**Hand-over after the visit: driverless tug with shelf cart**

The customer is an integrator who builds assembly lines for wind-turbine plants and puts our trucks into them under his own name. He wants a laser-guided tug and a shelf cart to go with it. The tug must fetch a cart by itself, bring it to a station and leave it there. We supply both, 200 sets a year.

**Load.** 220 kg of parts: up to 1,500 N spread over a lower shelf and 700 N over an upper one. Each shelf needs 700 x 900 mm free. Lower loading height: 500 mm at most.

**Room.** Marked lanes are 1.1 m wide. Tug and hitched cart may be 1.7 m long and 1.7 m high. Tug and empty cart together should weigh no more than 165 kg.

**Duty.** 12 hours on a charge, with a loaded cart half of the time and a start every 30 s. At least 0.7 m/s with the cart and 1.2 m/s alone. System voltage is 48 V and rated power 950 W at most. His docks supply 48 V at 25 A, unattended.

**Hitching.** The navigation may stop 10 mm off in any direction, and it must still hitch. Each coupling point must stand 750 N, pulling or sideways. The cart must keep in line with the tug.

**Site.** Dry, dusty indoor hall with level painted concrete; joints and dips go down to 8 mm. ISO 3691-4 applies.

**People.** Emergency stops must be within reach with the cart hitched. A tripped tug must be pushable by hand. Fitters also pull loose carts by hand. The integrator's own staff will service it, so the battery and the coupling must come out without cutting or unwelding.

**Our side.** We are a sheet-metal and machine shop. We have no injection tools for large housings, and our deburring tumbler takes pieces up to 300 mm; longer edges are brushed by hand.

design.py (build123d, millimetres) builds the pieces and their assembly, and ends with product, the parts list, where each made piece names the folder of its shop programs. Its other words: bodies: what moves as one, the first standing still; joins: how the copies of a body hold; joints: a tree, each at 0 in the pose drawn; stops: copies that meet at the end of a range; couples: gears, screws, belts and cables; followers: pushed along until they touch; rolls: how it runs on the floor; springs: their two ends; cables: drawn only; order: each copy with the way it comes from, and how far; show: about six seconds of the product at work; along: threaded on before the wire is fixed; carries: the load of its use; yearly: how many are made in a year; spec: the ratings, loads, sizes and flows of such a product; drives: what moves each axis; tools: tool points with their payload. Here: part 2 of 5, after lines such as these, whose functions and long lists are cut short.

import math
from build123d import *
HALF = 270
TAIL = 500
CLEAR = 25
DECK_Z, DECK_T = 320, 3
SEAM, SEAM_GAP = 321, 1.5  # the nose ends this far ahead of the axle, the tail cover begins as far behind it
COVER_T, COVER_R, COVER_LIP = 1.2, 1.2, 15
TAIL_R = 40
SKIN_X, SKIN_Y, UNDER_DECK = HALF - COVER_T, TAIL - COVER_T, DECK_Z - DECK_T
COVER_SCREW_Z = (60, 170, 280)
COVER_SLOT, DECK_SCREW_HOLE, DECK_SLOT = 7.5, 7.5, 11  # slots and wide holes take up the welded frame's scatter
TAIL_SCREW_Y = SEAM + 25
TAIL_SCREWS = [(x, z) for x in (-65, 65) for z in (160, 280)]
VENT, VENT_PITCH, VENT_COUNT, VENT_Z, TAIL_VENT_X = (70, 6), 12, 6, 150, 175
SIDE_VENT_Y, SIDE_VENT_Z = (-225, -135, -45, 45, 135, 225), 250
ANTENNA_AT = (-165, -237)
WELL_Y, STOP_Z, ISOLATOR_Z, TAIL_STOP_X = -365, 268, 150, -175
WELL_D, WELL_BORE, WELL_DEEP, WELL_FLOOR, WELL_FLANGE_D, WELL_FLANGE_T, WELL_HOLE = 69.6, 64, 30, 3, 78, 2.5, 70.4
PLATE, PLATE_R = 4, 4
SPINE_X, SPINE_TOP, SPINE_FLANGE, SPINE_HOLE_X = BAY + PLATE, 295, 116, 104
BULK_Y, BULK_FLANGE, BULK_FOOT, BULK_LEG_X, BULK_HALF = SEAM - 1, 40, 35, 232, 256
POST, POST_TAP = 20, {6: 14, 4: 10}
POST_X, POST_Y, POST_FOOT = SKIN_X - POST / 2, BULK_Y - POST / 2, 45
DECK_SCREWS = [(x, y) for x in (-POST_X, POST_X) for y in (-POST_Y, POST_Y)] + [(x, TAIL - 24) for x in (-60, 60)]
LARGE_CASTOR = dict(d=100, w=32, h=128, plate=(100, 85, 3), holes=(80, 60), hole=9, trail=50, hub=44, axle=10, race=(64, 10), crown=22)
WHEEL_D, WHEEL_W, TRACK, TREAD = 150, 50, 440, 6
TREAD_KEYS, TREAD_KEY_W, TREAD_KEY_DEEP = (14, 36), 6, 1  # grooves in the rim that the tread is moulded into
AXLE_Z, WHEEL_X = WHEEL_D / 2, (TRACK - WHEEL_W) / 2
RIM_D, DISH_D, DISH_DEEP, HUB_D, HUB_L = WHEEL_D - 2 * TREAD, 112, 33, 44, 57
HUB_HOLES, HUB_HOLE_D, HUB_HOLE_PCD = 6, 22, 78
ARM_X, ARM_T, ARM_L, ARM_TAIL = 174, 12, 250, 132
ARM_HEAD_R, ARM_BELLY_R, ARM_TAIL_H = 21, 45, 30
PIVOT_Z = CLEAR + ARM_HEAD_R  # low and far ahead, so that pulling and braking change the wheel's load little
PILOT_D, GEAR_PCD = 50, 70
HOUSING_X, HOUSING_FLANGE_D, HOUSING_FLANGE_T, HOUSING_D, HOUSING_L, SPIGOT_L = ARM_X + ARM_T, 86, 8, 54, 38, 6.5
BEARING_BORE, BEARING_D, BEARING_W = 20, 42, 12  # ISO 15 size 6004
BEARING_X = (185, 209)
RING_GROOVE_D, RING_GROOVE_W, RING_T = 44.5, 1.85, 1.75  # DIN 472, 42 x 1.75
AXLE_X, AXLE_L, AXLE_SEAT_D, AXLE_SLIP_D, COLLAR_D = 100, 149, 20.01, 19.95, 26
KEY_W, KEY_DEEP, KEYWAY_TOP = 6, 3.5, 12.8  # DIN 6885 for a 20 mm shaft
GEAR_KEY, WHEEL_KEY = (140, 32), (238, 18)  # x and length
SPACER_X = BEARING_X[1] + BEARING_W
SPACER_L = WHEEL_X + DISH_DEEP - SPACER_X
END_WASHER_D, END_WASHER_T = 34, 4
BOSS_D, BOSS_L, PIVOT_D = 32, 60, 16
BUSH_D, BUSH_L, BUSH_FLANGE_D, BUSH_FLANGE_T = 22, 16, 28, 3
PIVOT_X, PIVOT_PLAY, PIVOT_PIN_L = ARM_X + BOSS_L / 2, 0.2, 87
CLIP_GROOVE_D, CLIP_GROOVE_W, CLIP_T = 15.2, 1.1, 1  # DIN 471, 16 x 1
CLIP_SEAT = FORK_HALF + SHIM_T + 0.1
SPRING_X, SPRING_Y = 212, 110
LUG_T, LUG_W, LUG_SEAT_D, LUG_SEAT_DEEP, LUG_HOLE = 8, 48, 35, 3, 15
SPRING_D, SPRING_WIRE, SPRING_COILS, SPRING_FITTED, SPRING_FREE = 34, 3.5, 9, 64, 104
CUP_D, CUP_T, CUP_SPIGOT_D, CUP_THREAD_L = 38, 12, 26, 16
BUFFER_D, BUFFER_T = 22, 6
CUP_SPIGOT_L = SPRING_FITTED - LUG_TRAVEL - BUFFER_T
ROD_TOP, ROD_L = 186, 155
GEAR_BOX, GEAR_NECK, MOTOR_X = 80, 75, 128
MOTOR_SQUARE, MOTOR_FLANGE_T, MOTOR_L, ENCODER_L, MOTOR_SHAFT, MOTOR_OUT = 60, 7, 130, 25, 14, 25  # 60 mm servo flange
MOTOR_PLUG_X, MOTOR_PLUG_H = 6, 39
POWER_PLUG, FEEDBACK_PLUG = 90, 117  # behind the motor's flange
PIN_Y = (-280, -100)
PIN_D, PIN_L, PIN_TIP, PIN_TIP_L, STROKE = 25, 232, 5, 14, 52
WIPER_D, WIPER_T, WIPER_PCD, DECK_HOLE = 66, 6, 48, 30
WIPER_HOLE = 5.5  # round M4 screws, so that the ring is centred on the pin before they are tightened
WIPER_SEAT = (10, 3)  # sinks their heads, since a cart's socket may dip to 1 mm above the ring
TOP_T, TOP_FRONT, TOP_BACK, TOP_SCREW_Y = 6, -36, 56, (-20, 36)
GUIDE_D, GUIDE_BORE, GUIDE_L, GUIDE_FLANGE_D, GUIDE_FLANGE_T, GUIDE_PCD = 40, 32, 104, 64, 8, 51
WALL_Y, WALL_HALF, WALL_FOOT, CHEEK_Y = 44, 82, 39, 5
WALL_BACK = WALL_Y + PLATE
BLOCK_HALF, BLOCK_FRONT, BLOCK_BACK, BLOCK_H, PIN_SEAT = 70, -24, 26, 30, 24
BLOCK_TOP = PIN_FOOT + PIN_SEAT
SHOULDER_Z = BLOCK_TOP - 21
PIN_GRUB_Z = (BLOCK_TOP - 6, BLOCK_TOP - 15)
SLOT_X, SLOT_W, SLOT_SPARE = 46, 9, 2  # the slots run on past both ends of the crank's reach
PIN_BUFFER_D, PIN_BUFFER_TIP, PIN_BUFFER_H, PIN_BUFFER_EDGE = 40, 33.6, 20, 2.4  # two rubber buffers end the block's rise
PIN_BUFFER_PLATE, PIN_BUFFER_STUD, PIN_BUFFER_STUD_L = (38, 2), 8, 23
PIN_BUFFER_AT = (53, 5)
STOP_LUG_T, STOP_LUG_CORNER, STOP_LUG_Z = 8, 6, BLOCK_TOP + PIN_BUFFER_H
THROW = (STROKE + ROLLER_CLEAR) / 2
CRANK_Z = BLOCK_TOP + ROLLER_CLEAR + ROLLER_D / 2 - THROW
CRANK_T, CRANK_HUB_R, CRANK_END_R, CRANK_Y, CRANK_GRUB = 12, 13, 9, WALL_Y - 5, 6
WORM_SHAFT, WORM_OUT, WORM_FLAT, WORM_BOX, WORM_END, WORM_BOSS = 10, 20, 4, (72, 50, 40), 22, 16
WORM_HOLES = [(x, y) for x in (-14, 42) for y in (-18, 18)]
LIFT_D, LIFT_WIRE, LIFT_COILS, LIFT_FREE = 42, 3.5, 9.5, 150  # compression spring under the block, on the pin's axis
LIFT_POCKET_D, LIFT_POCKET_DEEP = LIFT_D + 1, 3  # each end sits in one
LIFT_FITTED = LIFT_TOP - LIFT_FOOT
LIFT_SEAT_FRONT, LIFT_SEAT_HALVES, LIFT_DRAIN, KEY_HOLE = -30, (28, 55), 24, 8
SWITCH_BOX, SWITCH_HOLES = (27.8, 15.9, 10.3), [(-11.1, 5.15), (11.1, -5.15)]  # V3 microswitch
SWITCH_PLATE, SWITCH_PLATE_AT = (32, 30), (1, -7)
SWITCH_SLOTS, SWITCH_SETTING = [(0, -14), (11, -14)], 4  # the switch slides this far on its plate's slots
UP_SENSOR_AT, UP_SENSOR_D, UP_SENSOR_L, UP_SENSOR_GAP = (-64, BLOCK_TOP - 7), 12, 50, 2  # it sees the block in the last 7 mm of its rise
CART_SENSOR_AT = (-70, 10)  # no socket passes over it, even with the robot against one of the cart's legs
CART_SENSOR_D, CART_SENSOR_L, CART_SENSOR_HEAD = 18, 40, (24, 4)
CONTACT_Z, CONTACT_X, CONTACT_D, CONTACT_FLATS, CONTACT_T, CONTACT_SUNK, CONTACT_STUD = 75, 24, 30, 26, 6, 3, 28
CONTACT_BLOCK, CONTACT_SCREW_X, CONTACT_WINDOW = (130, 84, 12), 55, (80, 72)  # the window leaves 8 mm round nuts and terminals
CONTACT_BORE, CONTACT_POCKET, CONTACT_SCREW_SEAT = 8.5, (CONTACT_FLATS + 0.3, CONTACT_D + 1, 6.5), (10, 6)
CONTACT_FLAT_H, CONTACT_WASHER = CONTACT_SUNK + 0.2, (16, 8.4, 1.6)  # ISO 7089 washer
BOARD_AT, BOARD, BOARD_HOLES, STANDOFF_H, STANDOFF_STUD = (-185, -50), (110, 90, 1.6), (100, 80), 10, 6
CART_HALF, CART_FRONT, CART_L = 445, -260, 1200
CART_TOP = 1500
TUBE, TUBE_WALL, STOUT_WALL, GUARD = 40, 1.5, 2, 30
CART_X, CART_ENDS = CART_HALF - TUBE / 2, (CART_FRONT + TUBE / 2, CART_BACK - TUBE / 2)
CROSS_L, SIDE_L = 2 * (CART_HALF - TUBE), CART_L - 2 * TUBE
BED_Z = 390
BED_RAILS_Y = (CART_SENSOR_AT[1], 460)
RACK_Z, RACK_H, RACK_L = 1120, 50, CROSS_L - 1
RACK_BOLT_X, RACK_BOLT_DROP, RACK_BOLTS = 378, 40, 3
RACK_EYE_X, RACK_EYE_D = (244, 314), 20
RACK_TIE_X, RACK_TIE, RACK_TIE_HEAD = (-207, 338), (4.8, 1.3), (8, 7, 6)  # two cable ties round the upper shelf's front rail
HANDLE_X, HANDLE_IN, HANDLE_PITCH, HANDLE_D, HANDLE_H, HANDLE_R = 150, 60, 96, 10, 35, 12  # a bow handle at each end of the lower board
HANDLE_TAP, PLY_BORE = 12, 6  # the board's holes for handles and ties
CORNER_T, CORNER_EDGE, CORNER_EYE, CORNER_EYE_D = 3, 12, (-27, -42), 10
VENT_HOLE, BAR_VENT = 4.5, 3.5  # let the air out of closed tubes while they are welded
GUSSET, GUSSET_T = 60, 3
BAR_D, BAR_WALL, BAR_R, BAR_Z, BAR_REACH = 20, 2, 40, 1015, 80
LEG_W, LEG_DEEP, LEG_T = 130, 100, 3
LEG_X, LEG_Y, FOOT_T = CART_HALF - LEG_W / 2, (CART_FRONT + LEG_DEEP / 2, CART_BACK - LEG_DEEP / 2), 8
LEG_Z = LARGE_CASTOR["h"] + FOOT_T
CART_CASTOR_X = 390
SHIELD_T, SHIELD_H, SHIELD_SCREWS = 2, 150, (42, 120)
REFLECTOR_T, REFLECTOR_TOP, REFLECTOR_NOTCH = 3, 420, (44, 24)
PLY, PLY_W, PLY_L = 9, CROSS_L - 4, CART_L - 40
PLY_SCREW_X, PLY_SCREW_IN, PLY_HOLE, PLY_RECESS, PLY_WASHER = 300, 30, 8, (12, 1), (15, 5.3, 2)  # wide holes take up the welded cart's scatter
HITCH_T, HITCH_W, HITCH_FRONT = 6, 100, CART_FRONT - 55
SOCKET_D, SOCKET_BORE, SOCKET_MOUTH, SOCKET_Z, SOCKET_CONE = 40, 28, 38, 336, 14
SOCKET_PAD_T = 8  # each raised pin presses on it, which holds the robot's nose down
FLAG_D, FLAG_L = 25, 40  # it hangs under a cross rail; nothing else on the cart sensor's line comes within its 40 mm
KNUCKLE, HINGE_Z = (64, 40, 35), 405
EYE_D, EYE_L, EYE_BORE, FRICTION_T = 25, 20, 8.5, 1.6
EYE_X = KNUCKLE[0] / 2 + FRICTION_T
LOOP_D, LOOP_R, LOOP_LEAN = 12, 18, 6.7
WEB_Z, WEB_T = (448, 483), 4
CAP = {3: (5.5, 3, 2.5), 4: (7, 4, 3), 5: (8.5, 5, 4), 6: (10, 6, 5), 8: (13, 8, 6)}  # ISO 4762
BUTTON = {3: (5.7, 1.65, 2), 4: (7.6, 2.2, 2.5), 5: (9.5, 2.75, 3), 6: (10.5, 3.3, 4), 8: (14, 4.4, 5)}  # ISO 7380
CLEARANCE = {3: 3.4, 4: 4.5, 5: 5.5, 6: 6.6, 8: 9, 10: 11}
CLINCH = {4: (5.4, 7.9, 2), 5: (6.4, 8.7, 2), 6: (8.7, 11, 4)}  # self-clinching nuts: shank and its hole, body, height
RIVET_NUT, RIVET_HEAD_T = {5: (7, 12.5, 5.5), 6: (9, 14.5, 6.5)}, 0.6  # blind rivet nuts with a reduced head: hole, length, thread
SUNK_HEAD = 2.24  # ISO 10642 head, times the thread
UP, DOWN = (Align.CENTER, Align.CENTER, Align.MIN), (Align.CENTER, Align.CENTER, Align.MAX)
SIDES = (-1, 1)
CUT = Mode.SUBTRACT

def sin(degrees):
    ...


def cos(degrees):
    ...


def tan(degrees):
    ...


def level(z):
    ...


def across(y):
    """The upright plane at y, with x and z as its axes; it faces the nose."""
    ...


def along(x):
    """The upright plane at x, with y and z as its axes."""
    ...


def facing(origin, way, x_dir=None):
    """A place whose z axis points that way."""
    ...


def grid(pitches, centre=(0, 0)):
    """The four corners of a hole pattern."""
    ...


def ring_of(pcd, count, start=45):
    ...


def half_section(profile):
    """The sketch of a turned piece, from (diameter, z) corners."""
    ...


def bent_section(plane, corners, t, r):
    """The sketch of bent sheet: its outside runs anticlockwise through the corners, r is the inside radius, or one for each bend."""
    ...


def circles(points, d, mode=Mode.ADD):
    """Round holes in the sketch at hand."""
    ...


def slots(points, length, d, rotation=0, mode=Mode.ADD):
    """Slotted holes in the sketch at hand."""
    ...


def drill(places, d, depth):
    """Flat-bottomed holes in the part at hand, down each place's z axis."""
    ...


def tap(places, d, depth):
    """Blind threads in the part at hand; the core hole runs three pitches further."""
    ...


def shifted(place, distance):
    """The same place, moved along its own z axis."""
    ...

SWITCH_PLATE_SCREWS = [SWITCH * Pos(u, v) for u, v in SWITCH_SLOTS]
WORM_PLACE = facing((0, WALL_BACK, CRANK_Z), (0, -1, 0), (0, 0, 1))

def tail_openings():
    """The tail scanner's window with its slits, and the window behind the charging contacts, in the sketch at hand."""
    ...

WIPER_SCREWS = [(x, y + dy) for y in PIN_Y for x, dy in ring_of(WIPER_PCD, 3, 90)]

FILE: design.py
def make_deck():
    with BuildPart() as deck:
        with BuildSketch() as blank:
            with Locations((0, SEAM_GAP - SEAM)):
                Rectangle(2 * HALF, TAIL + SEAM - SEAM_GAP, align=(Align.CENTER, Align.MIN))
            fillet(blank.vertices().group_by(Axis.Y)[-1], TAIL_R)
            fillet(blank.vertices().group_by(Axis.Y)[0], 2)
            circles([(0, y) for y in PIN_Y], DECK_HOLE, CUT)
            circles([ANTENNA_AT], 12.5, CUT)
            circles([CART_SENSOR_AT], CART_SENSOR_D + 0.5, CUT)
            circles(DECK_SCREWS[:4], DECK_SCREW_HOLE, CUT)
            slots(DECK_SCREWS[4:], DECK_SLOT, DECK_SCREW_HOLE, 90, CUT)
            circles(WIPER_SCREWS, CLINCH[4][0], CUT)
        extrude(amount=DECK_T)
    return deck.part


def vents(centres):
    with Locations(*centres):
        with GridLocations(0, VENT_PITCH, 1, VENT_COUNT):
            SlotOverall(*VENT)


def make_side_cover():
    """Drawn for the right side. The lips at top and bottom stiffen it between the posts."""
    corners = [(HALF - COVER_LIP, CLEAR), (HALF, CLEAR), (HALF, UNDER_DECK), (HALF - COVER_LIP, UNDER_DECK)]
    half, lip_end = SEAM - SEAM_GAP, BULK_Y - POST - 2
    with BuildPart() as cover:
        extrude(bent_section(across(lip_end), corners, COVER_T, COVER_R), 2 * lip_end)
        with BuildSketch(along(SKIN_X)) as ends:
            with Locations(*[(s * (half + lip_end + 3) / 2, (CLEAR + UNDER_DECK - 1) / 2) for s in SIDES]):
                Rectangle(half - lip_end - 3, UNDER_DECK - CLEAR - 1)
            with Locations((0, (CLEAR + UNDER_DECK) / 2)):
                Rectangle(2 * lip_end + 6, UNDER_DECK - CLEAR - 8)  # leaves a relief beside each bend
        extrude(amount=COVER_T)
        with BuildSketch(along(SKIN_X)):
            slots([(s * POST_Y, z) for s in SIDES for z in COVER_SCREW_Z], COVER_SLOT, CLEARANCE[4])
            vents([(y, SIDE_VENT_Z) for y in SIDE_VENT_Y])
        extrude(amount=COVER_T, mode=CUT)
    return cover.part


def make_tail_cover():
    with BuildPart() as cover:
        extrude(bent_section(level(CLEAR), [(HALF, SEAM), (HALF, TAIL), (-HALF, TAIL), (-HALF, SEAM)], COVER_T, TAIL_R - COVER_T), UNDER_DECK - CLEAR)
        with BuildSketch(across(TAIL)):
            tail_openings()
            circles([(TAIL_STOP_X, STOP_Z)], WELL_HOLE)
            slots(TAIL_SCREWS, COVER_SLOT, CLEARANCE[4])
            slots([(s * CONTACT_SCREW_X, CONTACT_Z) for s in SIDES], COVER_SLOT + 1, CLEARANCE[5])
            vents([(s * TAIL_VENT_X, VENT_Z) for s in SIDES])
        extrude(amount=COVER_T, mode=CUT)
        with BuildSketch(Plane.YZ):
            slots([(TAIL_SCREW_Y, z) for z in COVER_SCREW_Z], COVER_SLOT, CLEARANCE[4])
        extrude(amount=HALF, both=True, mode=CUT)
    return cover.part


def make_contact_block():
    length, width, t = CONTACT_BLOCK
    with BuildPart() as block:
        with BuildSketch():
            RectangleRounded(length, width, 6)
        extrude(amount=t)
        with BuildSketch(level(t)):
            with Locations(*[(s * CONTACT_X, 0) for s in SIDES]):
                RectangleRounded(*CONTACT_POCKET)
        extrude(amount=-CONTACT_SUNK, mode=CUT)
        drill([(s * CONTACT_X, 0, t) for s in SIDES], CONTACT_BORE, t)
        with Locations(*[(s * CONTACT_SCREW_X, 0, t) for s in SIDES]):
            CounterBoreHole(CLEARANCE[5] / 2, CONTACT_SCREW_SEAT[0] / 2, CONTACT_SCREW_SEAT[1])
    return block.part


CONTACT_PROFILE = [(0, -CONTACT_STUD), (6.4, -CONTACT_STUD), (8, 0.8 - CONTACT_STUD), (8, 0), (CONTACT_D, 0),
                   (CONTACT_D, CONTACT_T - 1), (CONTACT_D - 2, CONTACT_T), (0, CONTACT_T)]


def make_charging_contact():
    """Two flats under its head keep it from turning in its pocket."""
    with BuildPart() as contact:
        revolve(half_section(CONTACT_PROFILE), Axis.Z)
        with Locations(*[(s * (CONTACT_FLATS + CONTACT_D) / 2, 0) for s in SIDES]):
            Box(CONTACT_D, CONTACT_D, CONTACT_FLAT_H, align=UP, mode=CUT)
    return contact.part


# ======== Drive modules ========
def make_suspension_arm():
    """About the axle; it is flat, so it serves both sides."""
    pivot = Vector(-ARM_L, PIVOT_Z - AXLE_Z)
    rise, taper, tail = math.degrees(math.atan2(-pivot.Y, ARM_L)), math.degrees(math.asin((ARM_BELLY_R - ARM_HEAD_R) / pivot.length)), 13
    with BuildPart() as arm:
        with BuildSketch() as blank:
            Circle(ARM_BELLY_R)
            circles([pivot], 2 * ARM_HEAD_R)
            flanks = []
            for s in SIDES:
                outward = Vector(-s * sin(rise + s * taper), s * cos(rise + s * taper))
                flanks.append([pivot + outward * ARM_HEAD_R, outward * ARM_BELLY_R, (ARM_BELLY_R * sin(tail), s * ARM_BELLY_R * cos(tail)), (ARM_TAIL, s * ARM_TAIL_H / 2)])
            Polygon(*flanks[0], *flanks[1][::-1], align=None)
            fillet(blank.vertices().group_by(Axis.X)[-1], 5)
            Circle(PILOT_D / 2, mode=CUT)
            circles([pivot], BOSS_D + 0.2, CUT)
            circles(ring_of(GEAR_PCD, 4), CLEARANCE[6], CUT)
        extrude(amount=ARM_T)
    return arm.part


def sleeve_profile(outer, bore, length, edge=0.5):
    """A plain turned ring with all four edges chamfered."""
    return [(bore + 2 * edge, 0), (outer - 2 * edge, 0), (outer, edge), (outer, length - edge), (outer - 2 * edge, length),
            (bore + 2 * edge, length), (bore, length - edge), (bore, edge)]


BOSS_PROFILE = sleeve_profile(BOSS_D, BUSH_D, BOSS_L)
SPACER_PROFILE = sleeve_profile(COLLAR_D, BEARING_BORE, SPACER_L, 0.3)
EYE_PROFILE = sleeve_profile(EYE_D, EYE_BORE, EYE_L)


def make_pivot_boss():
    with BuildPart() as boss:
        revolve(half_section(BOSS_PROFILE), Axis.Z)
    return boss.part


def make_spring_lug():
    """About the spring's axis."""
    root = HOUSING_X - SPRING_X
    with BuildPart() as lug:
        with BuildSketch():
            Circle(LUG_W / 2 - 2)
            with Locations((root / 2, 0)):
                Rectangle(-root, LUG_W - 4)
            Circle(LUG_HOLE / 2, mode=CUT)
        extrude(amount=LUG_T)
        drill([(0, 0, LUG_T)], LUG_SEAT_D, LUG_SEAT_DEEP)
    return lug.part


def pivot_pin_profile():
    d, half = PIVOT_D - 0.04, PIVOT_PIN_L / 2
    end = [(d, CLIP_SEAT), (CLIP_GROOVE_D, CLIP_SEAT), (CLIP_GROOVE_D, CLIP_SEAT + CLIP_GROOVE_W), (d, CLIP_SEAT + CLIP_GROOVE_W), (d, half - 1), (d - 2, half), (0, half)]
    return [(dia, -z) for dia, z in end[::-1]] + end


def make_pivot_pin():
    with BuildPart() as pin:
        revolve(half_section(pivot_pin_profile()), Axis.Z)
    return pin.part


RING_SEAT = BEARING_X[0] - HOUSING_X
HOUSING_FLOOR = SPACER_X - HOUSING_X
HOUSING_PROFILE = [
    (BEARING_D + 1, -SPIGOT_L), (PILOT_D - 1.05, -SPIGOT_L), (PILOT_D - 0.05, 0.5 - SPIGOT_L), (PILOT_D - 0.05, 0),
    (HOUSING_FLANGE_D - 1, 0), (HOUSING_FLANGE_D, 0.5), (HOUSING_FLANGE_D, HOUSING_FLANGE_T), (HOUSING_D, HOUSING_FLANGE_T),
    (HOUSING_D, HOUSING_L - 1), (HOUSING_D - 2, HOUSING_L), (BEARING_D - 6, HOUSING_L), (BEARING_D - 6, HOUSING_FLOOR),
    (BEARING_D, HOUSING_FLOOR), (BEARING_D, RING_SEAT), (RING_GROOVE_D, RING_SEAT), (RING_GROOVE_D, RING_SEAT - RING_GROOVE_W),
    (BEARING_D, RING_SEAT - RING_GROOVE_W), (BEARING_D, 0.5 - SPIGOT_L)]


def make_bearing_housing():
    with BuildPart() as housing:
        revolve(half_section(HOUSING_PROFILE), Axis.Z)
        drill([(x, y, HOUSING_FLANGE_T) for x, y in ring_of(GEAR_PCD, 4)], CLEARANCE[6], HOUSING_FLANGE_T)
    return housing.part


SEAT_Z = [x - AXLE_X for x in BEARING_X]
AXLE_TAP = 18
AXLE_PROFILE = [
    (0, 0), (AXLE_SLIP_D - 2, 0), (AXLE_SLIP_D, 1), (AXLE_SLIP_D, SEAT_Z[0] - 1), (AXLE_SEAT_D, SEAT_Z[0]),
    (AXLE_SEAT_D, SEAT_Z[0] + BEARING_W), (COLLAR_D, SEAT_Z[0] + BEARING_W), (COLLAR_D, SEAT_Z[1]), (AXLE_SEAT_D, SEAT_Z[1]),
    (AXLE_SEAT_D, SEAT_Z[1] + BEARING_W - 1), (AXLE_SLIP_D, SEAT_Z[1] + BEARING_W), (AXLE_SLIP_D, AXLE_L - 1), (AXLE_SLIP_D - 2, AXLE_L), (0, AXLE_L)]
KEY_FLOOR = BEARING_BORE / 2 - KEY_DEEP


def make_drive_axle():
    with BuildPart() as axle:
        revolve(half_section(AXLE_PROFILE), Axis.Z)
        tap([(0, 0, AXLE_L)], 8, AXLE_TAP)
        with BuildSketch(along(KEY_FLOOR)):
            for x, length in (GEAR_KEY, WHEEL_KEY):
                with Locations((0, x - AXLE_X)):
                    SlotOverall(length, KEY_W, rotation=90)
        extrude(amount=KEY_W, mode=CUT)
    return axle.part


def make_wheel_spacer():
    with BuildPart() as spacer:
        revolve(half_section(SPACER_PROFILE), Axis.Z)
    return spacer.part


HUB_PROFILE = [(DISH_D + 2, 0), (RIM_D, 0), (RIM_D, WHEEL_W), (HUB_D, WHEEL_W), (HUB_D, HUB_L - 1), (HUB_D - 2, HUB_L),
               (BEARING_BORE + 1, HUB_L), (BEARING_BORE, HUB_L - 0.5), (BEARING_BORE, DISH_DEEP + 0.5), (BEARING_BORE + 1, DISH_DEEP),
               (DISH_D, DISH_DEEP), (DISH_D, 1)]


def tread_keys(mode):
    """The rings by which the tread sits in the rim, added to or cut from the part at hand."""
    for z in TREAD_KEYS:
        with BuildSketch(Plane.XZ) as ring:
            with Locations((RIM_D / 2, z)):
                Rectangle(2 * TREAD_KEY_DEEP, TREAD_KEY_W)
        revolve(ring.sketch, Axis.Z, mode=mode)


def make_wheel_hub():
    """Dished, so that the tread runs over the outer bearing."""
    with BuildPart() as hub:
        revolve(half_section(HUB_PROFILE), Axis.Z)
        tread_keys(CUT)
        drill([(x, y, WHEEL_W) for x, y in ring_of(HUB_HOLE_PCD, HUB_HOLES, 30)], HUB_HOLE_D, WHEEL_W - DISH_DEEP)
        with Locations((0, 0, DISH_DEEP)):
            Box(KEYWAY_TOP, KEY_W, HUB_L - DISH_DEEP, align=(Align.MIN, Align.CENTER, Align.MIN), mode=CUT)
    return hub.part


def make_wheel_tread():
    with BuildPart() as tread:
        Cylinder(WHEEL_D / 2, WHEEL_W, align=UP)
        fillet(tread.edges().filter_by(GeomType.CIRCLE), 3)
        Cylinder(RIM_D / 2, WHEEL_W, align=UP, mode=CUT)
        tread_keys(Mode.ADD)
    return tread.part


def disc(d, bore, t):
    with BuildPart() as ring:
        with BuildSketch():
            Circle(d / 2)
            Circle(bore / 2, mode=CUT)
        extrude(amount=t)
    return ring.part


def make_end_washer():
    return disc(END_WASHER_D, CLEARANCE[8], END_WASHER_T)


def make_travel_buffer():
    return disc(BUFFER_D, 9.8, BUFFER_T)


CUP_PROFILE = [(CLEARANCE[10], -CUP_SPIGOT_L), (CUP_SPIGOT_D - 2, -CUP_SPIGOT_L), (CUP_SPIGOT_D, 1 - CUP_SPIGOT_L), (CUP_SPIGOT_D, 0), (CUP_D, 0),
               (CUP_D, CUP_T - 1), (CUP_D - 2, CUP_T), (10, CUP_T), (10, CUP_T - CUP_THREAD_L), (CLEARANCE[10], CUP_T - CUP_THREAD_L)]
TOMMY_HOLES = [facing((s * CUP_D / 2, 0, CUP_T / 2), (s, 0, 0)) for s in SIDES]
TOMMY_D, TOMMY_DEEP = 5.2, 7


def make_spring_cup():
    """Turned on the rod with a tommy bar to set the wheel's load."""
    with BuildPart() as cup:
        revolve(half_section(CUP_PROFILE), Axis.Z)
        drill(TOMMY_HOLES, TOMMY_D, TOMMY_DEEP)
    return cup.part


def make_wheel_spring():
    return disc(SPRING_D, SPRING_D - 2 * SPRING_WIRE, SPRING_FITTED)


# ======== Tow pin units, about the pin's axis ========
def make_pin_frame():
    corners = [(WALL_HALF, CHEEK_Y), (WALL_HALF, WALL_BACK), (-WALL_HALF, WALL_BACK), (-WALL_HALF, CHEEK_Y)]
    with BuildPart() as frame:
        extrude(bent_section(level(WALL_FOOT), corners, PLATE, PLATE_R), SPINE_TOP - WALL_FOOT)
        with BuildSketch(across(WALL_BACK)):
            slots([(s * SLOT_X, SHOULDER_Z - STROKE + THROW) for s in SIDES], 2 * (THROW + SLOT_SPARE) + SLOT_W, SLOT_W, 90)
            circles([(0, CRANK_Z)], WORM_BOSS + 1)
            circles([UP_SENSOR_AT], UP_SENSOR_D)
        extrude(amount=PLATE, mode=CUT)
        drill(SWITCH_PLATE_SCREWS, 4, 2 * PLATE)
        with Locations(*[WORM_PLACE * Pos(x, y, PLATE) for x, y in WORM_HOLES]):
            CounterSinkHole(CLEARANCE[4] / 2, 4.5, PLATE, 90)
    return frame.part


def make_spring_seat():
    """Welded under the pin frame's wall. Dirt falls through its middle; the small hole lets a key reach the crank's set screw."""
    right = list(zip(LIFT_SEAT_HALVES, (LIFT_SEAT_FRONT, TOP_BACK)))
    with BuildPart() as seat:
        with BuildSketch() as blank:
            Polygon(*right, *[(-x, y) for x, y in right[::-1]], align=None)
            fillet(blank.vertices(), 6)
            Circle(LIFT_DRAIN / 2, mode=CUT)
            circles([(0, CRANK_Y - CRANK_T / 2)], KEY_HOLE, CUT)
        extrude(amount=TOP_T)
        drill([(0, 0, TOP_T)], LIFT_POCKET_D, LIFT_POCKET_DEEP)
    return seat.part


def make_stop_lug():
    """Welded into a corner of the pin frame, with a buffer screwed into it from below; turned over, it serves the left side"""
    inner, front = (c - PIN_BUFFER_D / 2 for c in PIN_BUFFER_AT)
    cheek = WALL_HALF - PLATE
    with BuildPart() as lug:
        with BuildSketch() as blank:
            Polygon((inner, front), (cheek, front), (cheek, WALL_Y - STOP_LUG_CORNER), (cheek - STOP_LUG_CORNER, WALL_Y), (inner, WALL_Y), align=None)
            fillet(blank.vertices().group_by(Axis.Y)[0], STOP_LUG_CORNER)
            circles([PIN_BUFFER_AT], PIN_BUFFER_STUD, CUT)
        extrude(amount=STOP_LUG_T)
    return lug.part


def make_switch_plate():
    """In the switch's own frame."""
    with BuildPart() as plate:
        with BuildSketch():
            with Locations(SWITCH_PLATE_AT):
                RectangleRounded(*SWITCH_PLATE, 2)
            circles(SWITCH_HOLES, 3, CUT)
            with Locations(*SWITCH_SLOTS):
                SlotCenterToCenter(SWITCH_SETTING, CLEARANCE[4], rotation=90, mode=CUT)
        extrude(amount=PLATE)
    return plate.part


def make_bearing_plate():
    with BuildPart() as plate:
        with BuildSketch():
            with Locations((0, (TOP_FRONT + TOP_BACK) / 2)):
                RectangleRounded(2 * SPINE_FLANGE, TOP_BACK - TOP_FRONT, 6)
            Circle(GUIDE_D / 2 + 0.25, mode=CUT)
            circles(ring_of(GUIDE_PCD, 4), 5, CUT)
            circles([(s * SPINE_HOLE_X, y) for s in SIDES for y in TOP_SCREW_Y], CLEARANCE[6], CUT)
        extrude(amount=TOP_T)
    return plate.part


GUIDE_FOOT = GUIDE_FLANGE_T - GUIDE_L
GUIDE_PROFILE = [(GUIDE_BORE + 1, GUIDE_FOOT), (GUIDE_D - 1, GUIDE_FOOT), (GUIDE_D, GUIDE_FOOT + 0.5), (GUIDE_D, 0), (GUIDE_FLANGE_D, 0),
                 (GUIDE_FLANGE_D, GUIDE_FLANGE_T - 0.5), (GUIDE_FLANGE_D - 1, GUIDE_FLANGE_T), (GUIDE_BORE + 1, GUIDE_FLANGE_T),
                 (GUIDE_BORE, GUIDE_FLANGE_T - 0.5), (GUIDE_BORE, GUIDE_FOOT + 0.5)]


def make_guide_sleeve():
    """Its flange seats on z = 0. A plain bush sits in each end, their middles 91 apart: 750 N on the pin puts 1200 N, or 2.4 MPa, on the upper one."""
    with BuildPart() as sleeve:
        revolve(half_section(GUIDE_PROFILE), Axis.Z)
        drill([(x, y, GUIDE_FLANGE_T) for x, y in ring_of(GUIDE_PCD, 4)], CLEARANCE[5], GUIDE_FLANGE_T)
    return sleeve.part


PIN_PROFILE = [(0, 0), (PIN_D - 2, 0), (PIN_D, 1), (PIN_D, PIN_L - PIN_TIP_L), (PIN_D - 2 * PIN_TIP, PIN_L), (0, PIN_L)]


def make_tow_pin():
    with BuildPart() as pin:
        revolve(half_section(PIN_PROFILE), Axis.Z)
    return pin.part


BLOCK_TAP = 14

def make_pin_block():
    """Its top, on which the crank's roller runs, lies at z = 0."""
    with BuildPart() as block:
        with Locations((0, (BLOCK_FRONT + BLOCK_BACK) / 2)):
            Box(2 * BLOCK_HALF, BLOCK_BACK - BLOCK_FRONT, BLOCK_H, align=DOWN)
        drill([(0, 0, 0)], PIN_D, PIN_SEAT)
        chamfer(block.faces().sort_by(Axis.Z)[-1].inner_wires()[0].edges(), 0.5)
        drill([facing((0, 0, -BLOCK_H), (0, 0, -1))], LIFT_POCKET_D, LIFT_POCKET_DEEP)
        tap([facing((s * SLOT_X, BLOCK_BACK, SHOULDER_Z - BLOCK_TOP), (0, 1, 0)) for s in SIDES], 6, BLOCK_TAP)
        drill([facing((0, BLOCK_FRONT, z - BLOCK_TOP), (0, -1, 0)) for z in PIN_GRUB_Z], 6, -BLOCK_FRONT - PIN_D / 4)
    return block.part


def crank_outline():
    lean = math.degrees(math.asin((CRANK_HUB_R - CRANK_END_R) / THROW))
    flank = [(CRANK_HUB_R * sin(lean), CRANK_HUB_R * cos(lean)), (THROW + CRANK_END_R * sin(lean), CRANK_END_R * cos(lean))]
    with BuildSketch() as sketch:
        Circle(CRANK_HUB_R)
        circles([(THROW, 0)], 2 * CRANK_END_R)
        Polygon(*flank, *[(x, -y) for x, y in flank[::-1]], align=None)
    return sketch.sketch


def make_pin_crank():
    with BuildPart() as crank:
        extrude(crank_outline(), CRANK_T)
        drill([(0, 0, CRANK_T)], WORM_SHAFT, CRANK_T)
        drill([(THROW, 0, CRANK_T)], 8, CRANK_T)
        drill([facing((-CRANK_HUB_R, 0, CRANK_T / 2), (-1, 0, 0))], CRANK_GRUB, CRANK_HUB_R - 1)
    return crank.part


def make_pin_spring():
    return disc(LIFT_D, LIFT_D - 2 * LIFT_WIRE, LIFT_FITTED)


WIPER_PROFILE = [(PIN_D + 2.4, 0), (WIPER_D, 0), (WIPER_D, WIPER_T - 2), (WIPER_D - 4, WIPER_T), (PIN_D + 0.4, WIPER_T), (PIN_D + 0.4, 1)]


def make_wiper_ring():
    with BuildPart() as wiper:
        revolve(half_section(WIPER_PROFILE), Axis.Z)
        drill([(x, y, WIPER_T) for x, y in ring_of(WIPER_PCD, 3, 90)], WIPER_HOLE, WIPER_T)
        drill([(x, y, WIPER_T) for x, y in ring_of(WIPER_PCD, 3, 90)], *WIPER_SEAT)
    return wiper.part


def make_interface_board():
    with BuildPart() as board:
        with BuildSketch():
            Rectangle(*BOARD[:2])
            circles(grid(BOARD_HOLES), 3.2, CUT)
        extrude(amount=BOARD[2])
    return board.part


# ======== Cart ========
def tube_section(plane, w, h, wall):
    with BuildSketch(plane) as sketch:
        RectangleRounded(w, h, 2 * wall)
        RectangleRounded(w - 2 * wall, h - 2 * wall, wall, mode=CUT)
    return sketch.sketch


def rail(length, w, h, wall, screws=(), screw_y=0):
    """A length of box tube along x, with a vent underneath and holes for a shelf board's rivet nuts on top."""
    with BuildPart() as tube:
        extrude(tube_section(Plane.YZ, w, h, wall), length / 2, both=True)
        drill([facing((0, 0, -h / 2), (0, 0, -1))], VENT_HOLE, wall)
        if screws:
            drill([(x, screw_y, h / 2) for x in screws], RIVET_NUT[5][0], wall)
    return tube.part


PLY_SCREW_Y = PLY_SCREW_IN - TUBE / 2
PLY_SCREWS = grid((2 * PLY_SCREW_X, CART_L - 2 * PLY_SCREW_IN))
HANDLE_SCREWS = grid((HANDLE_PITCH, CART_L - 2 * HANDLE_IN), (HANDLE_X, 0))
RACK_TIE_HOLES = [(x, CART_L / 2 - TUBE - RACK_TIE[1] / 2) for x in RACK_TIE_X]
UPRIGHT_HOLES_Z = [RACK_Z - k * RACK_BOLT_DROP for k in range(RACK_BOLTS)]


def make_upright():
    with BuildPart() as upright:
        extrude(tube_section(level(BED_Z), TUBE, TUBE, TUBE_WALL), CART_TOP - BED_Z)
        drill([facing((0, -TUBE / 2, z), (0, -1, 0)) for z in UPRIGHT_HOLES_Z], RIVET_NUT[6][0], TUBE_WALL)
    return upright.part


def make_end_rail():
    return rail(CROSS_L, TUBE, TUBE, STOUT_WALL, (-PLY_SCREW_X, PLY_SCREW_X), PLY_SCREW_Y)


def make_cross_rail():
    return rail(CROSS_L, TUBE, TUBE, TUBE_WALL)


def make_side_rail():
    return rail(SIDE_L, TUBE, TUBE, TUBE_WALL)


def make_guard_rail():
    return rail(SIDE_L, GUARD, GUARD, TUBE_WALL)


def make_shelf_rail():
    with BuildPart() as tube:
        extrude(tube_section(Plane.YZ, TUBE, RACK_H, STOUT_WALL), RACK_L / 2, both=True)
        drill([(s * PLY_SCREW_X, PLY_SCREW_Y, RACK_H / 2) for s in SIDES], RIVET_NUT[5][0], STOUT_WALL)
        drill([facing((s * RACK_BOLT_X, -TUBE / 2, 0), (0, -1, 0)) for s in SIDES], RIVET_NUT[6][0], STOUT_WALL)
        drill([facing((x, -TUBE / 2, 0), (0, -1, 0)) for x in RACK_EYE_X], RACK_EYE_D, STOUT_WALL)
    return tube.part


CORNER_HOLES = [(RACK_BOLT_X - CART_X, 0), *[(0, z - RACK_Z) for z in UPRIGHT_HOLES_Z]]


def make_corner_plate():
    """About its upper bolt in the upright."""
    inner, low, e = CORNER_HOLES[0][0] - CORNER_EDGE, CORNER_HOLES[-1][1] - CORNER_EDGE, CORNER_EDGE
    with BuildPart() as plate:
        with BuildSketch() as blank:
            Polygon((e, e), (inner, e), (inner, -e), (-e, low), (e, low), align=None)
            fillet(blank.vertices(), 5)
            circles(CORNER_HOLES, CLEARANCE[6], CUT)
            circles([CORNER_EYE], CORNER_EYE_D, CUT)
        extrude(amount=CORNER_T)
    return plate.part


def make_gusset():
    with BuildPart() as gusset:
        with BuildSketch():
            Polygon((0, 0), (GUSSET, 0), (GUSSET, 5), (5, GUSSET), (0, GUSSET), align=None)
        extrude(amount=GUSSET_T)
    return gusset.part


def make_push_bar():
    with BuildPart() as bar:
        with BuildLine() as path:
            FilletPolyline((-CART_X, 0), (-CART_X, -BAR_REACH), (CART_X, -BAR_REACH), (CART_X, 0), radius=BAR_R)
        with BuildSketch(Plane((-CART_X, 0, 0), z_dir=(0, -1, 0))):
            Circle(BAR_D / 2)
            Circle(BAR_D / 2 - BAR_WALL, mode=CUT)
        sweep(path=path.line)
        drill([facing((0, -BAR_REACH, -BAR_D / 2), (0, 0, -1))], BAR_VENT, 2 * BAR_WALL)
    return bar.part


SHIELD_HOLES = [(k * SHIELD_SCREWS[0], SHIELD_H / 2 + s * SHIELD_SCREWS[1] / 2) for s in SIDES for k in (-1, 0, 1)]


def make_cart_leg():
    """Its web faces -y and lies on y = 0."""
    half = LEG_W / 2
    with BuildPart() as leg:
        extrude(bent_section(Plane.XY, [(-half, LEG_DEEP), (-half, 0), (half, 0), (half, LEG_DEEP)], LEG_T, LEG_T), BED_Z - LEG_Z)
        drill([facing((x, 0, z), (0, -1, 0)) for x, z in SHIELD_HOLES], CLEARANCE[5], LEG_T)
    return leg.part


def make_cart_foot():
    """About the castor's swivel axis."""
    with BuildPart() as foot:
        with BuildSketch():
            with Locations((LEG_X - CART_CASTOR_X, 0)):
                RectangleRounded(LEG_W, LEG_DEEP, 2 * LEG_T)
            circles(grid(LARGE_CASTOR["holes"]), 8, CUT)
        extrude(amount=FOOT_T)
    return foot.part


def make_leg_plate():
    with BuildPart() as plate:
        with BuildSketch():
            with Locations((0, SHIELD_H / 2)):
                RectangleRounded(LEG_W, SHIELD_H, 3)
            circles(SHIELD_HOLES, CLEARANCE[5], CUT)
        extrude(amount=SHIELD_T)
    return plate.part


def make_reflector():
    height = REFLECTOR_TOP - LEG_Z - SHIELD_H - 1
    with BuildPart() as reflector:
        with BuildSketch() as blank:
            Rectangle(LEG_W, height, align=(Align.CENTER, Align.MAX))
            Rectangle(*REFLECTOR_NOTCH, align=(Align.CENTER, Align.MAX), mode=CUT)
            fillet(blank.vertices(), 2)
        extrude(amount=REFLECTOR_T)
    return reflector.part


def make_shelf_board():
    """Drawn underside up; the recesses clear the heads of the rivet nuts. Both boards are drilled alike."""
    with BuildPart() as board:
        with BuildSketch():
            RectangleRounded(PLY_W, PLY_L, 5)
            circles(PLY_SCREWS, PLY_HOLE, CUT)
            circles(HANDLE_SCREWS + RACK_TIE_HOLES, PLY_BORE, CUT)
        extrude(amount=PLY)
        drill([(x, y, PLY) for x, y in PLY_SCREWS], *PLY_RECESS)
    return board.part


def make_hitch_plate():
    back = BED_RAILS_Y[0] + TUBE / 2
    with BuildPart() as plate:
        with BuildSketch():
            with Locations((0, (HITCH_FRONT + back) / 2)):
                RectangleRounded(HITCH_W, back - HITCH_FRONT, 8)
        extrude(amount=HITCH_T)
    return plate.part


SOCKET_L = BED_Z - HITCH_T - SOCKET_Z
SOCKET_PROFILE = [(SOCKET_MOUTH, 0), (SOCKET_D - 1, 0), (SOCKET_D, 0.5), (SOCKET_D, SOCKET_L), (SOCKET_BORE, SOCKET_L), (SOCKET_BORE, SOCKET_CONE)]


def make_pin_socket():
    """Its cone and the pin's tip, both at 20 degrees, draw the cart in from 11 mm of stopping error with 145 to 225 N a pin, at a friction of 0.3."""
    with BuildPart() as socket:
        revolve(half_section(SOCKET_PROFILE), Axis.Z)
    return socket.part


def make_socket_pad():
    with BuildPart() as pad:
        Cylinder(SOCKET_BORE / 2 - 0.5, SOCKET_PAD_T, align=UP)
    return pad.part


def make_hitch_flag():
    with BuildPart() as flag:
        Cylinder(FLAG_D / 2, FLAG_L, align=UP)
    return flag.part


def make_drawbar_knuckle():
    with BuildPart() as knuckle:
        Box(*KNUCKLE, align=UP)
        drill([facing((KNUCKLE[0] / 2, 0, HINGE_Z - BED_Z), (1, 0, 0))], EYE_BORE, KNUCKLE[0])
    return knuckle.part


def make_drawbar_eye():
    with BuildPart() as eye:
        revolve(half_section(EYE_PROFILE), Axis.Z)
    return eye.part


LOOP_X = EYE_X + EYE_L / 2
LOOP_FOOT = EYE_D / 2 + LOOP_D / 2 * sin(LOOP_LEAN)
LOOP_LEG = (LOOP_X - LOOP_R * cos(LOOP_LEAN)) / sin(LOOP_LEAN)


def make_drawbar_loop():
    """About the hinge's axis."""
    knee = (LOOP_R * cos(LOOP_LEAN), LOOP_FOOT + LOOP_LEG * cos(LOOP_LEAN))
    with BuildPart() as loop:
        with BuildLine(Plane.XZ) as path:
            leg = Line((-LOOP_X, LOOP_FOOT), (-knee[0], knee[1]))
            TangentArc(leg @ 1, knee, tangent=leg % 1)
            Line(knee, (LOOP_X, LOOP_FOOT))
        with BuildSketch(Plane((-LOOP_X, 0, LOOP_FOOT), z_dir=(sin(LOOP_LEAN), 0, cos(LOOP_LEAN)))):
            Circle(LOOP_D / 2)
        sweep(path=path.line)
    return loop.part


def make_drawbar_web():
    edge = [(LOOP_X - (z - HINGE_Z - LOOP_FOOT) * tan(LOOP_LEAN) - LOOP_D / 2 / cos(LOOP_LEAN), z - HINGE_Z) for z in WEB_Z]
    with BuildPart() as web:
        with BuildSketch():
            Polygon(*edge, *[(-x, y) for x, y in edge[::-1]], align=None)
        extrude(amount=WEB_T)
    return web.part


# ======== Standard fasteners ========
def hex_socket(z, key, depth):
    with BuildSketch(level(z)) as socket:
        RegularPolygon(key / 2, 6, major_radius=False)
    extrude(socket.sketch, -depth, mode=CUT)


def shank(d, length):
    """The profile of a threaded shank below z = 0."""
    return [(0, -length), (0.8 * d, -length), (d, 0.1 * d - length)]


def make_cap_screw(d, length):
    head, high, key = CAP[d]
    with BuildPart() as screw:
        revolve(half_section([*shank(d, length), (d, 0), (head, 0), (head, 0.9 * high), (0.9 * head, high), (0, high)]), Axis.Z)
        hex_socket(high, key, 0.55 * high)
    return screw.part


def make_button_screw(d, length):
    head, high, key = BUTTON[d]
    with BuildPart() as screw:
        revolve(half_section([*shank(d, length), (d, 0), (head, 0), (head, 0.15 * high), (0.85 * head, 0.6 * high), (0.5 * head, high), (0, high)]), Axis.Z)
        hex_socket(high, key, 0.6 * high)
    return screw.part


def make_sunk_screw(d, length):
    with BuildPart() as screw:
        revolve(half_section([*shank(d, length), (d, (1 - SUNK_HEAD) * d / 2), (SUNK_HEAD * d, 0), (0, 0)]), Axis.Z)
        hex_socket(0, BUTTON[d][2], 0.4 * d)
    return screw.part


def make_set_screw(d, length):
    with BuildPart() as screw:
        revolve(half_section([*shank(d, length), (d, 0), (0, 0)]), Axis.Z)
        hex_socket(0, d / 2, d / 2)
    return screw.part


def make_shoulder_screw(d, length, thread, thread_l, head, high):
    """ISO 7379; the shoulder seats on z = 0."""
    with BuildPart() as screw:
        revolve(half_section([*shank(thread, thread_l), (thread, 0), (d, 0), (d, length), (head, length), (head, length + high - 0.5),
                              (head - 1, length + high), (0, length + high)]), Axis.Z)
        hex_socket(length + high, d / 2, 3)
    return screw.part


def make_nut(d, flats, high, collar=0):
    with BuildPart() as nut:
        with BuildSketch():
            RegularPolygon(flats / 2, 6, major_radius=False)
        extrude(amount=high)
        if collar:
            Cylinder(0.46 * flats, high + collar, align=UP)
        Cylinder(d / 2, high + collar, align=UP, mode=CUT)
    return nut.part


def make_clinch_nut(d):
    """Its body stands on the sheet at z = 0, its shank is pressed into the hole."""
    hole, body, high = CLINCH[d]
    with BuildPart() as nut:
        revolve(half_section([(d, -0.9), (hole, -0.9), (hole, 0), (body, 0), (body, high), (d, high)]), Axis.Z)
    return nut.part


def make_rivet_nut(d):
    """Its head seats on z = 0. Drawn as sold, before its neck is folded behind the wall"""
    hole, length, thread_l = RIVET_NUT[d]
    body, head, neck, foot = hole - 0.1, hole + 0.9, 0.8 * hole, RIVET_HEAD_T - length
    with BuildPart() as nut:
        revolve(half_section([(d, foot), (body - 0.8, foot), (body, foot + 0.4), (body, 0), (head, 0), (head, RIVET_HEAD_T), (neck, RIVET_HEAD_T),
                              (neck, foot + thread_l), (d, foot + thread_l)]), Axis.Z)
    return nut.part


def make_spring_rod():
    with BuildPart() as rod:
        revolve(half_section([*shank(10, ROD_L), (10, -1), (8, 0), (0, 0)]), Axis.Z)
    return rod.part


def make_key(w, length):
    """DIN 6885 form A, lying along x."""
    with BuildPart() as key:
        with BuildSketch():
            SlotOverall(length, w)
        extrude(amount=w)
    return key.part


def make_circlip(groove, free_edge, t, gap):
    """DIN 471 or 472, sprung into its groove; the lugs stand toward the free edge."""
    lug = (groove + 3 * free_edge) / 8
    with BuildPart() as clip:
        with BuildSketch():
            Circle(max(groove, free_edge) / 2)
            circles([(s * (gap / 2 + 1.2), -lug) for s in SIDES], 4)
            if groove > free_edge:
                Circle(groove / 2, mode=Mode.INTERSECT)
            Circle(min(groove, free_edge) / 2, mode=CUT)
            Rectangle(gap, groove + free_edge, align=(Align.CENTER, Align.MAX), mode=CUT)
        extrude(amount=t)
    return clip.part


def make_standoff():
    with BuildPart() as standoff:
        with BuildSketch():
            RegularPolygon(5.5 / 2, 6, major_radius=False, rotation=30)
        extrude(amount=STANDOFF_H)
        revolve(half_section([*shank(3, STANDOFF_STUD), (3, -0.75), (2.35, -0.75), (2.35, 0), (0, 0)]), Axis.Z)
        drill([(0, 0, STANDOFF_H)], 3, STANDOFF_STUD)
    return standoff.part


# ======== Bought units ========
def make_bearing_ring(outer, bore):
    with BuildPart() as ring:
        revolve(half_section(sleeve_profile(outer, bore, BEARING_W, 0.6)), Axis.Z)
    return ring.part


def make_flanged_bush(bore, d, length, flange_d, flange_t, tight):
    low, outer = flange_t - length, d + tight
    with BuildPart() as bush:
        revolve(half_section([(bore, low + 0.4), (bore + 0.8, low), (d - 0.8, low), (outer, low + 0.4), (outer, 0), (flange_d, 0),
                              (flange_d, flange_t), (bore + 0.8, flange_t), (bore, flange_t - 0.4)]), Axis.Z)
    return bush.part


FORK_T = 2.5


def castor_axle(size):
    return Location((-size["trail"], 0, size["d"] / 2 - size["h"]), (90, 0, 0))


def make_castor_plate(size):
    (length, width, t), (race, race_h), pin = size["plate"], size["race"], size["axle"]
    crown = t + race_h + FORK_T + 0.2
    with BuildPart() as plate:
        with BuildSketch():
            RectangleRounded(length, width, 2.5 * t)
            circles(grid(size["holes"]), size["hole"], CUT)
        extrude(amount=-t)
        ball_race = -t - 0.45 * race_h
        revolve(half_section([(0, -t), (0.72 * race, -t), (0.92 * race, ball_race), (pin + 2, ball_race), (pin + 2, -crown),
                              (1.6 * pin + 2, -crown), (1.2 * pin, -crown - 0.3 * pin), (0, -crown - 0.3 * pin)]), Axis.Z)
        drill([(0, 0, 0)], 1.6 * pin, t / 2)
    return plate.part


def make_castor_fork(size):
    """Its wheel trails toward -x."""
    (race, race_h), pin, half, axle = size["race"], size["axle"], size["hub"] / 2 + FORK_T, castor_axle(size)
    top = -size["plate"][2] - race_h
    with BuildPart() as fork:
        extrude(bent_section(Plane.YZ, [(half, -size["h"]), (half, top), (-half, top), (-half, -size["h"])], FORK_T, 1.5 * FORK_T), size["d"], both=True)
        with BuildSketch(Plane.XZ):
            circles([(axle.position.X, axle.position.Z)], 2.6 * pin)
            with Locations((0, top - race_h / 2)):
                Rectangle(race, race_h)
            make_hull()
        extrude(amount=half, both=True, mode=Mode.INTERSECT)
        with Locations((0, 0, top)):
            Cone(race / 2, 0.46 * race, race_h / 2, align=UP)
            Cylinder(pin / 2 + 1.1, 3 * race_h, mode=CUT)
        with Locations(axle):
            Cylinder(pin / 2, 2 * half + 1.35 * pin)
        for end in SIDES:
            with BuildSketch(Plane(axle).offset(end * half)):
                RegularPolygon(0.8 * pin, 6, major_radius=False)
            extrude(amount=end * 0.65 * pin)
    return fork.part


def make_castor_wheel(size):
    d, w, pin = size["d"], size["w"], size["axle"]
    with BuildPart() as wheel:
        axle = Plane(castor_axle(size))
        with BuildSketch(Plane(axle.origin, x_dir=axle.x_dir, z_dir=-axle.y_dir)) as tread:
            Rectangle(d / 2, w, align=(Align.MIN, Align.CENTER))
            if "crown" in size:
                with Locations((d / 2 - size["crown"], 0)):
                    Rectangle(size["crown"], w, align=(Align.MIN, Align.CENTER), mode=CUT)
                    Circle(size["crown"])
                Rectangle(2 * d, w, mode=Mode.INTERSECT)
            else:
                fillet(tread.vertices().group_by(Axis.X)[-1], 0.16 * w)
        revolve(axis=Axis(axle.origin, axle.z_dir))
        with Locations(*[shifted(castor_axle(size), end * w / 2) for end in SIDES]):
            Cylinder(0.38 * d, 0.06 * w, mode=CUT)
            Cylinder(0.33 * d, 0.6 * w, mode=CUT)
        with Locations(castor_axle(size)):
            Cylinder(0.9 * pin + 2, size["hub"] - 0.4)
            Cylinder(pin / 2 + 0.1, size["hub"], mode=CUT)
    return wheel.part


GEAR_OFFSET, GEAR_SHAFT, GEAR_TAP, INPUT_D = MOTOR_X - ARM_X, 30, 14, 26
INPUT_NECK = (34, 41)
GEAR_INPUT = facing((-GEAR_NECK, 0, GEAR_OFFSET), (-1, 0, 0), (0, 1, 0))
MOTOR_KEY, MOTOR_KEY_Z, MOTOR_KEY_FLOOR = (5, 16), 14, 4


def make_gearbox_case():
    """Its output face lies on z = 0, the motor's flange toward -x."""
    with BuildPart() as case:
        with BuildSketch():
            RectangleRounded(GEAR_BOX, GEAR_BOX, 12)
        extrude(amount=-GEAR_BOX)
        Cylinder(PILOT_D / 2 - 0.02, 3, align=UP)
        with Locations(GEAR_INPUT):
            Cylinder(MOTOR_SQUARE / 2 - 1, GEAR_NECK - GEAR_BOX / 2 + 3, align=DOWN)
            Box(MOTOR_SQUARE, MOTOR_SQUARE, 8, align=DOWN)
        drill([(0, 0, -16)], 68, 56)
        drill([(0, 0, 3)], GEAR_SHAFT + 0.1, GEAR_BOX + 3)
        drill([(x, y, 0) for x, y in ring_of(GEAR_PCD, 4)], 6, GEAR_TAP)
        drill([GEAR_INPUT], PILOT_D + 0.04, 3.5)
        drill([GEAR_INPUT], INPUT_D + 0.1, INPUT_NECK[0] + 0.2)
        drill([GEAR_INPUT], 12.1, GEAR_NECK - 28)
        drill([shifted(GEAR_INPUT, 0.2 - INPUT_NECK[1])], 18, 6)
        drill([GEAR_INPUT * Pos(x, y) for x, y in ring_of(GEAR_PCD, 4)], 5, 8)
    return case.part


def make_gearbox_output():
    """Hollow shaft with its bevel wheel; the teeth are left undrawn."""
    z = GEAR_OFFSET
    with BuildPart() as output:
        revolve(half_section([(BEARING_BORE, -GEAR_BOX), (GEAR_SHAFT, -GEAR_BOX), (GEAR_SHAFT, -71.8), (36, -71.8), (36, z + 6), (40, z + 6),
                              (64, z + 9), (64, -16.2), (GEAR_SHAFT, -16.2), (GEAR_SHAFT, 2), (BEARING_BORE, 2)]), Axis.Z)
        with Locations((0, 0, 2)):
            Box(KEYWAY_TOP, KEY_W, GEAR_BOX + 2, align=(Align.MIN, Align.CENTER, Align.MAX), mode=CUT)
    return output.part


def make_gearbox_input():
    """Coupling sleeve, planet stage and bevel pinion as one, in the motor's frame."""
    with BuildPart() as pinion:
        revolve(half_section([(MOTOR_SHAFT, 4), (INPUT_D, 4), (INPUT_D, INPUT_NECK[0]), (12, INPUT_NECK[0]), (12, INPUT_NECK[1]),
                              (16, INPUT_NECK[1]), (10, 55), (0, 55), (0, MOTOR_OUT + 1), (MOTOR_SHAFT, MOTOR_OUT + 1)]), Axis.Z)
        Box(MOTOR_KEY_FLOOR + MOTOR_KEY[0] + 0.3, MOTOR_KEY[0], MOTOR_OUT + 1, align=(Align.MIN, Align.CENTER, Align.MIN), mode=CUT)
    return pinion.part


STATOR, BRAKE, MOTOR_BORE, ROTOR_D = (-12, 79), (-97, 28), 50, 28  # z of the front face and length


def make_motor_case():
    """Its flange lies on z = 0 and its shaft points along z."""
    with BuildPart() as case:
        Box(MOTOR_SQUARE, MOTOR_SQUARE, MOTOR_L, align=DOWN)
        Cylinder(PILOT_D / 2, 3, align=UP)
        with BuildSketch(level(-MOTOR_FLANGE_T)):
            with Locations(*grid((MOTOR_SQUARE, MOTOR_SQUARE))):
                RectangleRounded(22, 22, 6)
        extrude(amount=-MOTOR_L, mode=CUT)
        for side, back in ((1, POWER_PLUG), (-1, FEEDBACK_PLUG)):
            with Locations((side * MOTOR_PLUG_X, MOTOR_PLUG_H - 2, -back)):
                Box(14, 16, 26)  # keyed plug in its socket
        for front, length in (STATOR, BRAKE):
            drill([(0, 0, front)], MOTOR_BORE, length)
        drill([(0, 0, 3)], MOTOR_SHAFT + 0.06, MOTOR_L + 3)
        drill([(x, y, 0) for x, y in ring_of(GEAR_PCD, 4)], CLEARANCE[5], MOTOR_FLANGE_T)
    return case.part


def make_motor_stator():
    front, length = STATOR
    with BuildPart() as stator:
        with BuildSketch(level(front - 4)):
            Circle(MOTOR_BORE / 2)
            Circle(ROTOR_D / 2 + 0.5, mode=CUT)
            with PolarLocations(ROTOR_D / 2 + 3, 12):
                Rectangle(7, 2, mode=CUT)
        extrude(amount=8 - length)
    return stator.part


def make_motor_rotor():
    front, length = STATOR
    end = -MOTOR_L - 12
    with BuildPart() as rotor:
        revolve(half_section([(0, end), (MOTOR_SHAFT, end), (MOTOR_SHAFT, front - length + 0.2), (ROTOR_D, front - length + 0.2), (ROTOR_D, front - 0.2),
                              (MOTOR_SHAFT, front - 0.2), (MOTOR_SHAFT, MOTOR_OUT - 0.5), (MOTOR_SHAFT - 1, MOTOR_OUT), (0, MOTOR_OUT)]), Axis.Z)
        with BuildSketch(along(MOTOR_KEY_FLOOR)):
            with Locations((0, MOTOR_KEY_Z)):
                SlotOverall(MOTOR_KEY[1], MOTOR_KEY[0], rotation=90)
        extrude(amount=MOTOR_KEY[0], mode=CUT)
    return rotor.part


def make_encoder_cap():
    with BuildPart() as cap:
        Cylinder(27, ENCODER_L, align=DOWN)
        fillet(cap.edges().group_by(Axis.Z)[0], 3)
        drill([(0, 0, 0)], 48, ENCODER_L - 6)
        with Locations((0, 19, -11)):
            Box(14, 12, 8, align=DOWN)  # read head
    return cap.part


def make_pin_buffer():
    """The rubber, which hangs from its plate's face at z = 0."""
    with BuildPart() as rubber:
        Cone(PIN_BUFFER_TIP / 2, PIN_BUFFER_D / 2, PIN_BUFFER_H, align=DOWN)
        fillet(rubber.edges().group_by(Axis.Z)[0], PIN_BUFFER_EDGE)
        drill([(0, 0, 0)], *PIN_BUFFER_PLATE)
    return rubber.part


def make_pin_buffer_stud():
    with BuildPart() as stud:
        Cylinder(PIN_BUFFER_STUD / 2, PIN_BUFFER_STUD_L, align=UP)
        chamfer(stud.edges().group_by(Axis.Z)[-1], 0.1 * PIN_BUFFER_STUD)
        Cylinder(PIN_BUFFER_PLATE[0] / 2, PIN_BUFFER_PLATE[1], align=DOWN)
    return stud.part


def make_worm_gearbox():
    """Its park switch, which a cam on the worm wheel closes at the crank's upper dead centre, stays undrawn."""
    length, width, high = WORM_BOX
    with BuildPart() as box:
        with BuildSketch():
            with Locations((length / 2 - WORM_END, 0)):
                RectangleRounded(length, width, 3)
        extrude(amount=-high)
        Cylinder(WORM_BOSS / 2, 1, align=UP)
        drill([(0, 0, 1)], WORM_SHAFT + 0.1, high + 1)
        drill([(x, y, 0) for x, y in WORM_HOLES], 4, 6)
    return box.part
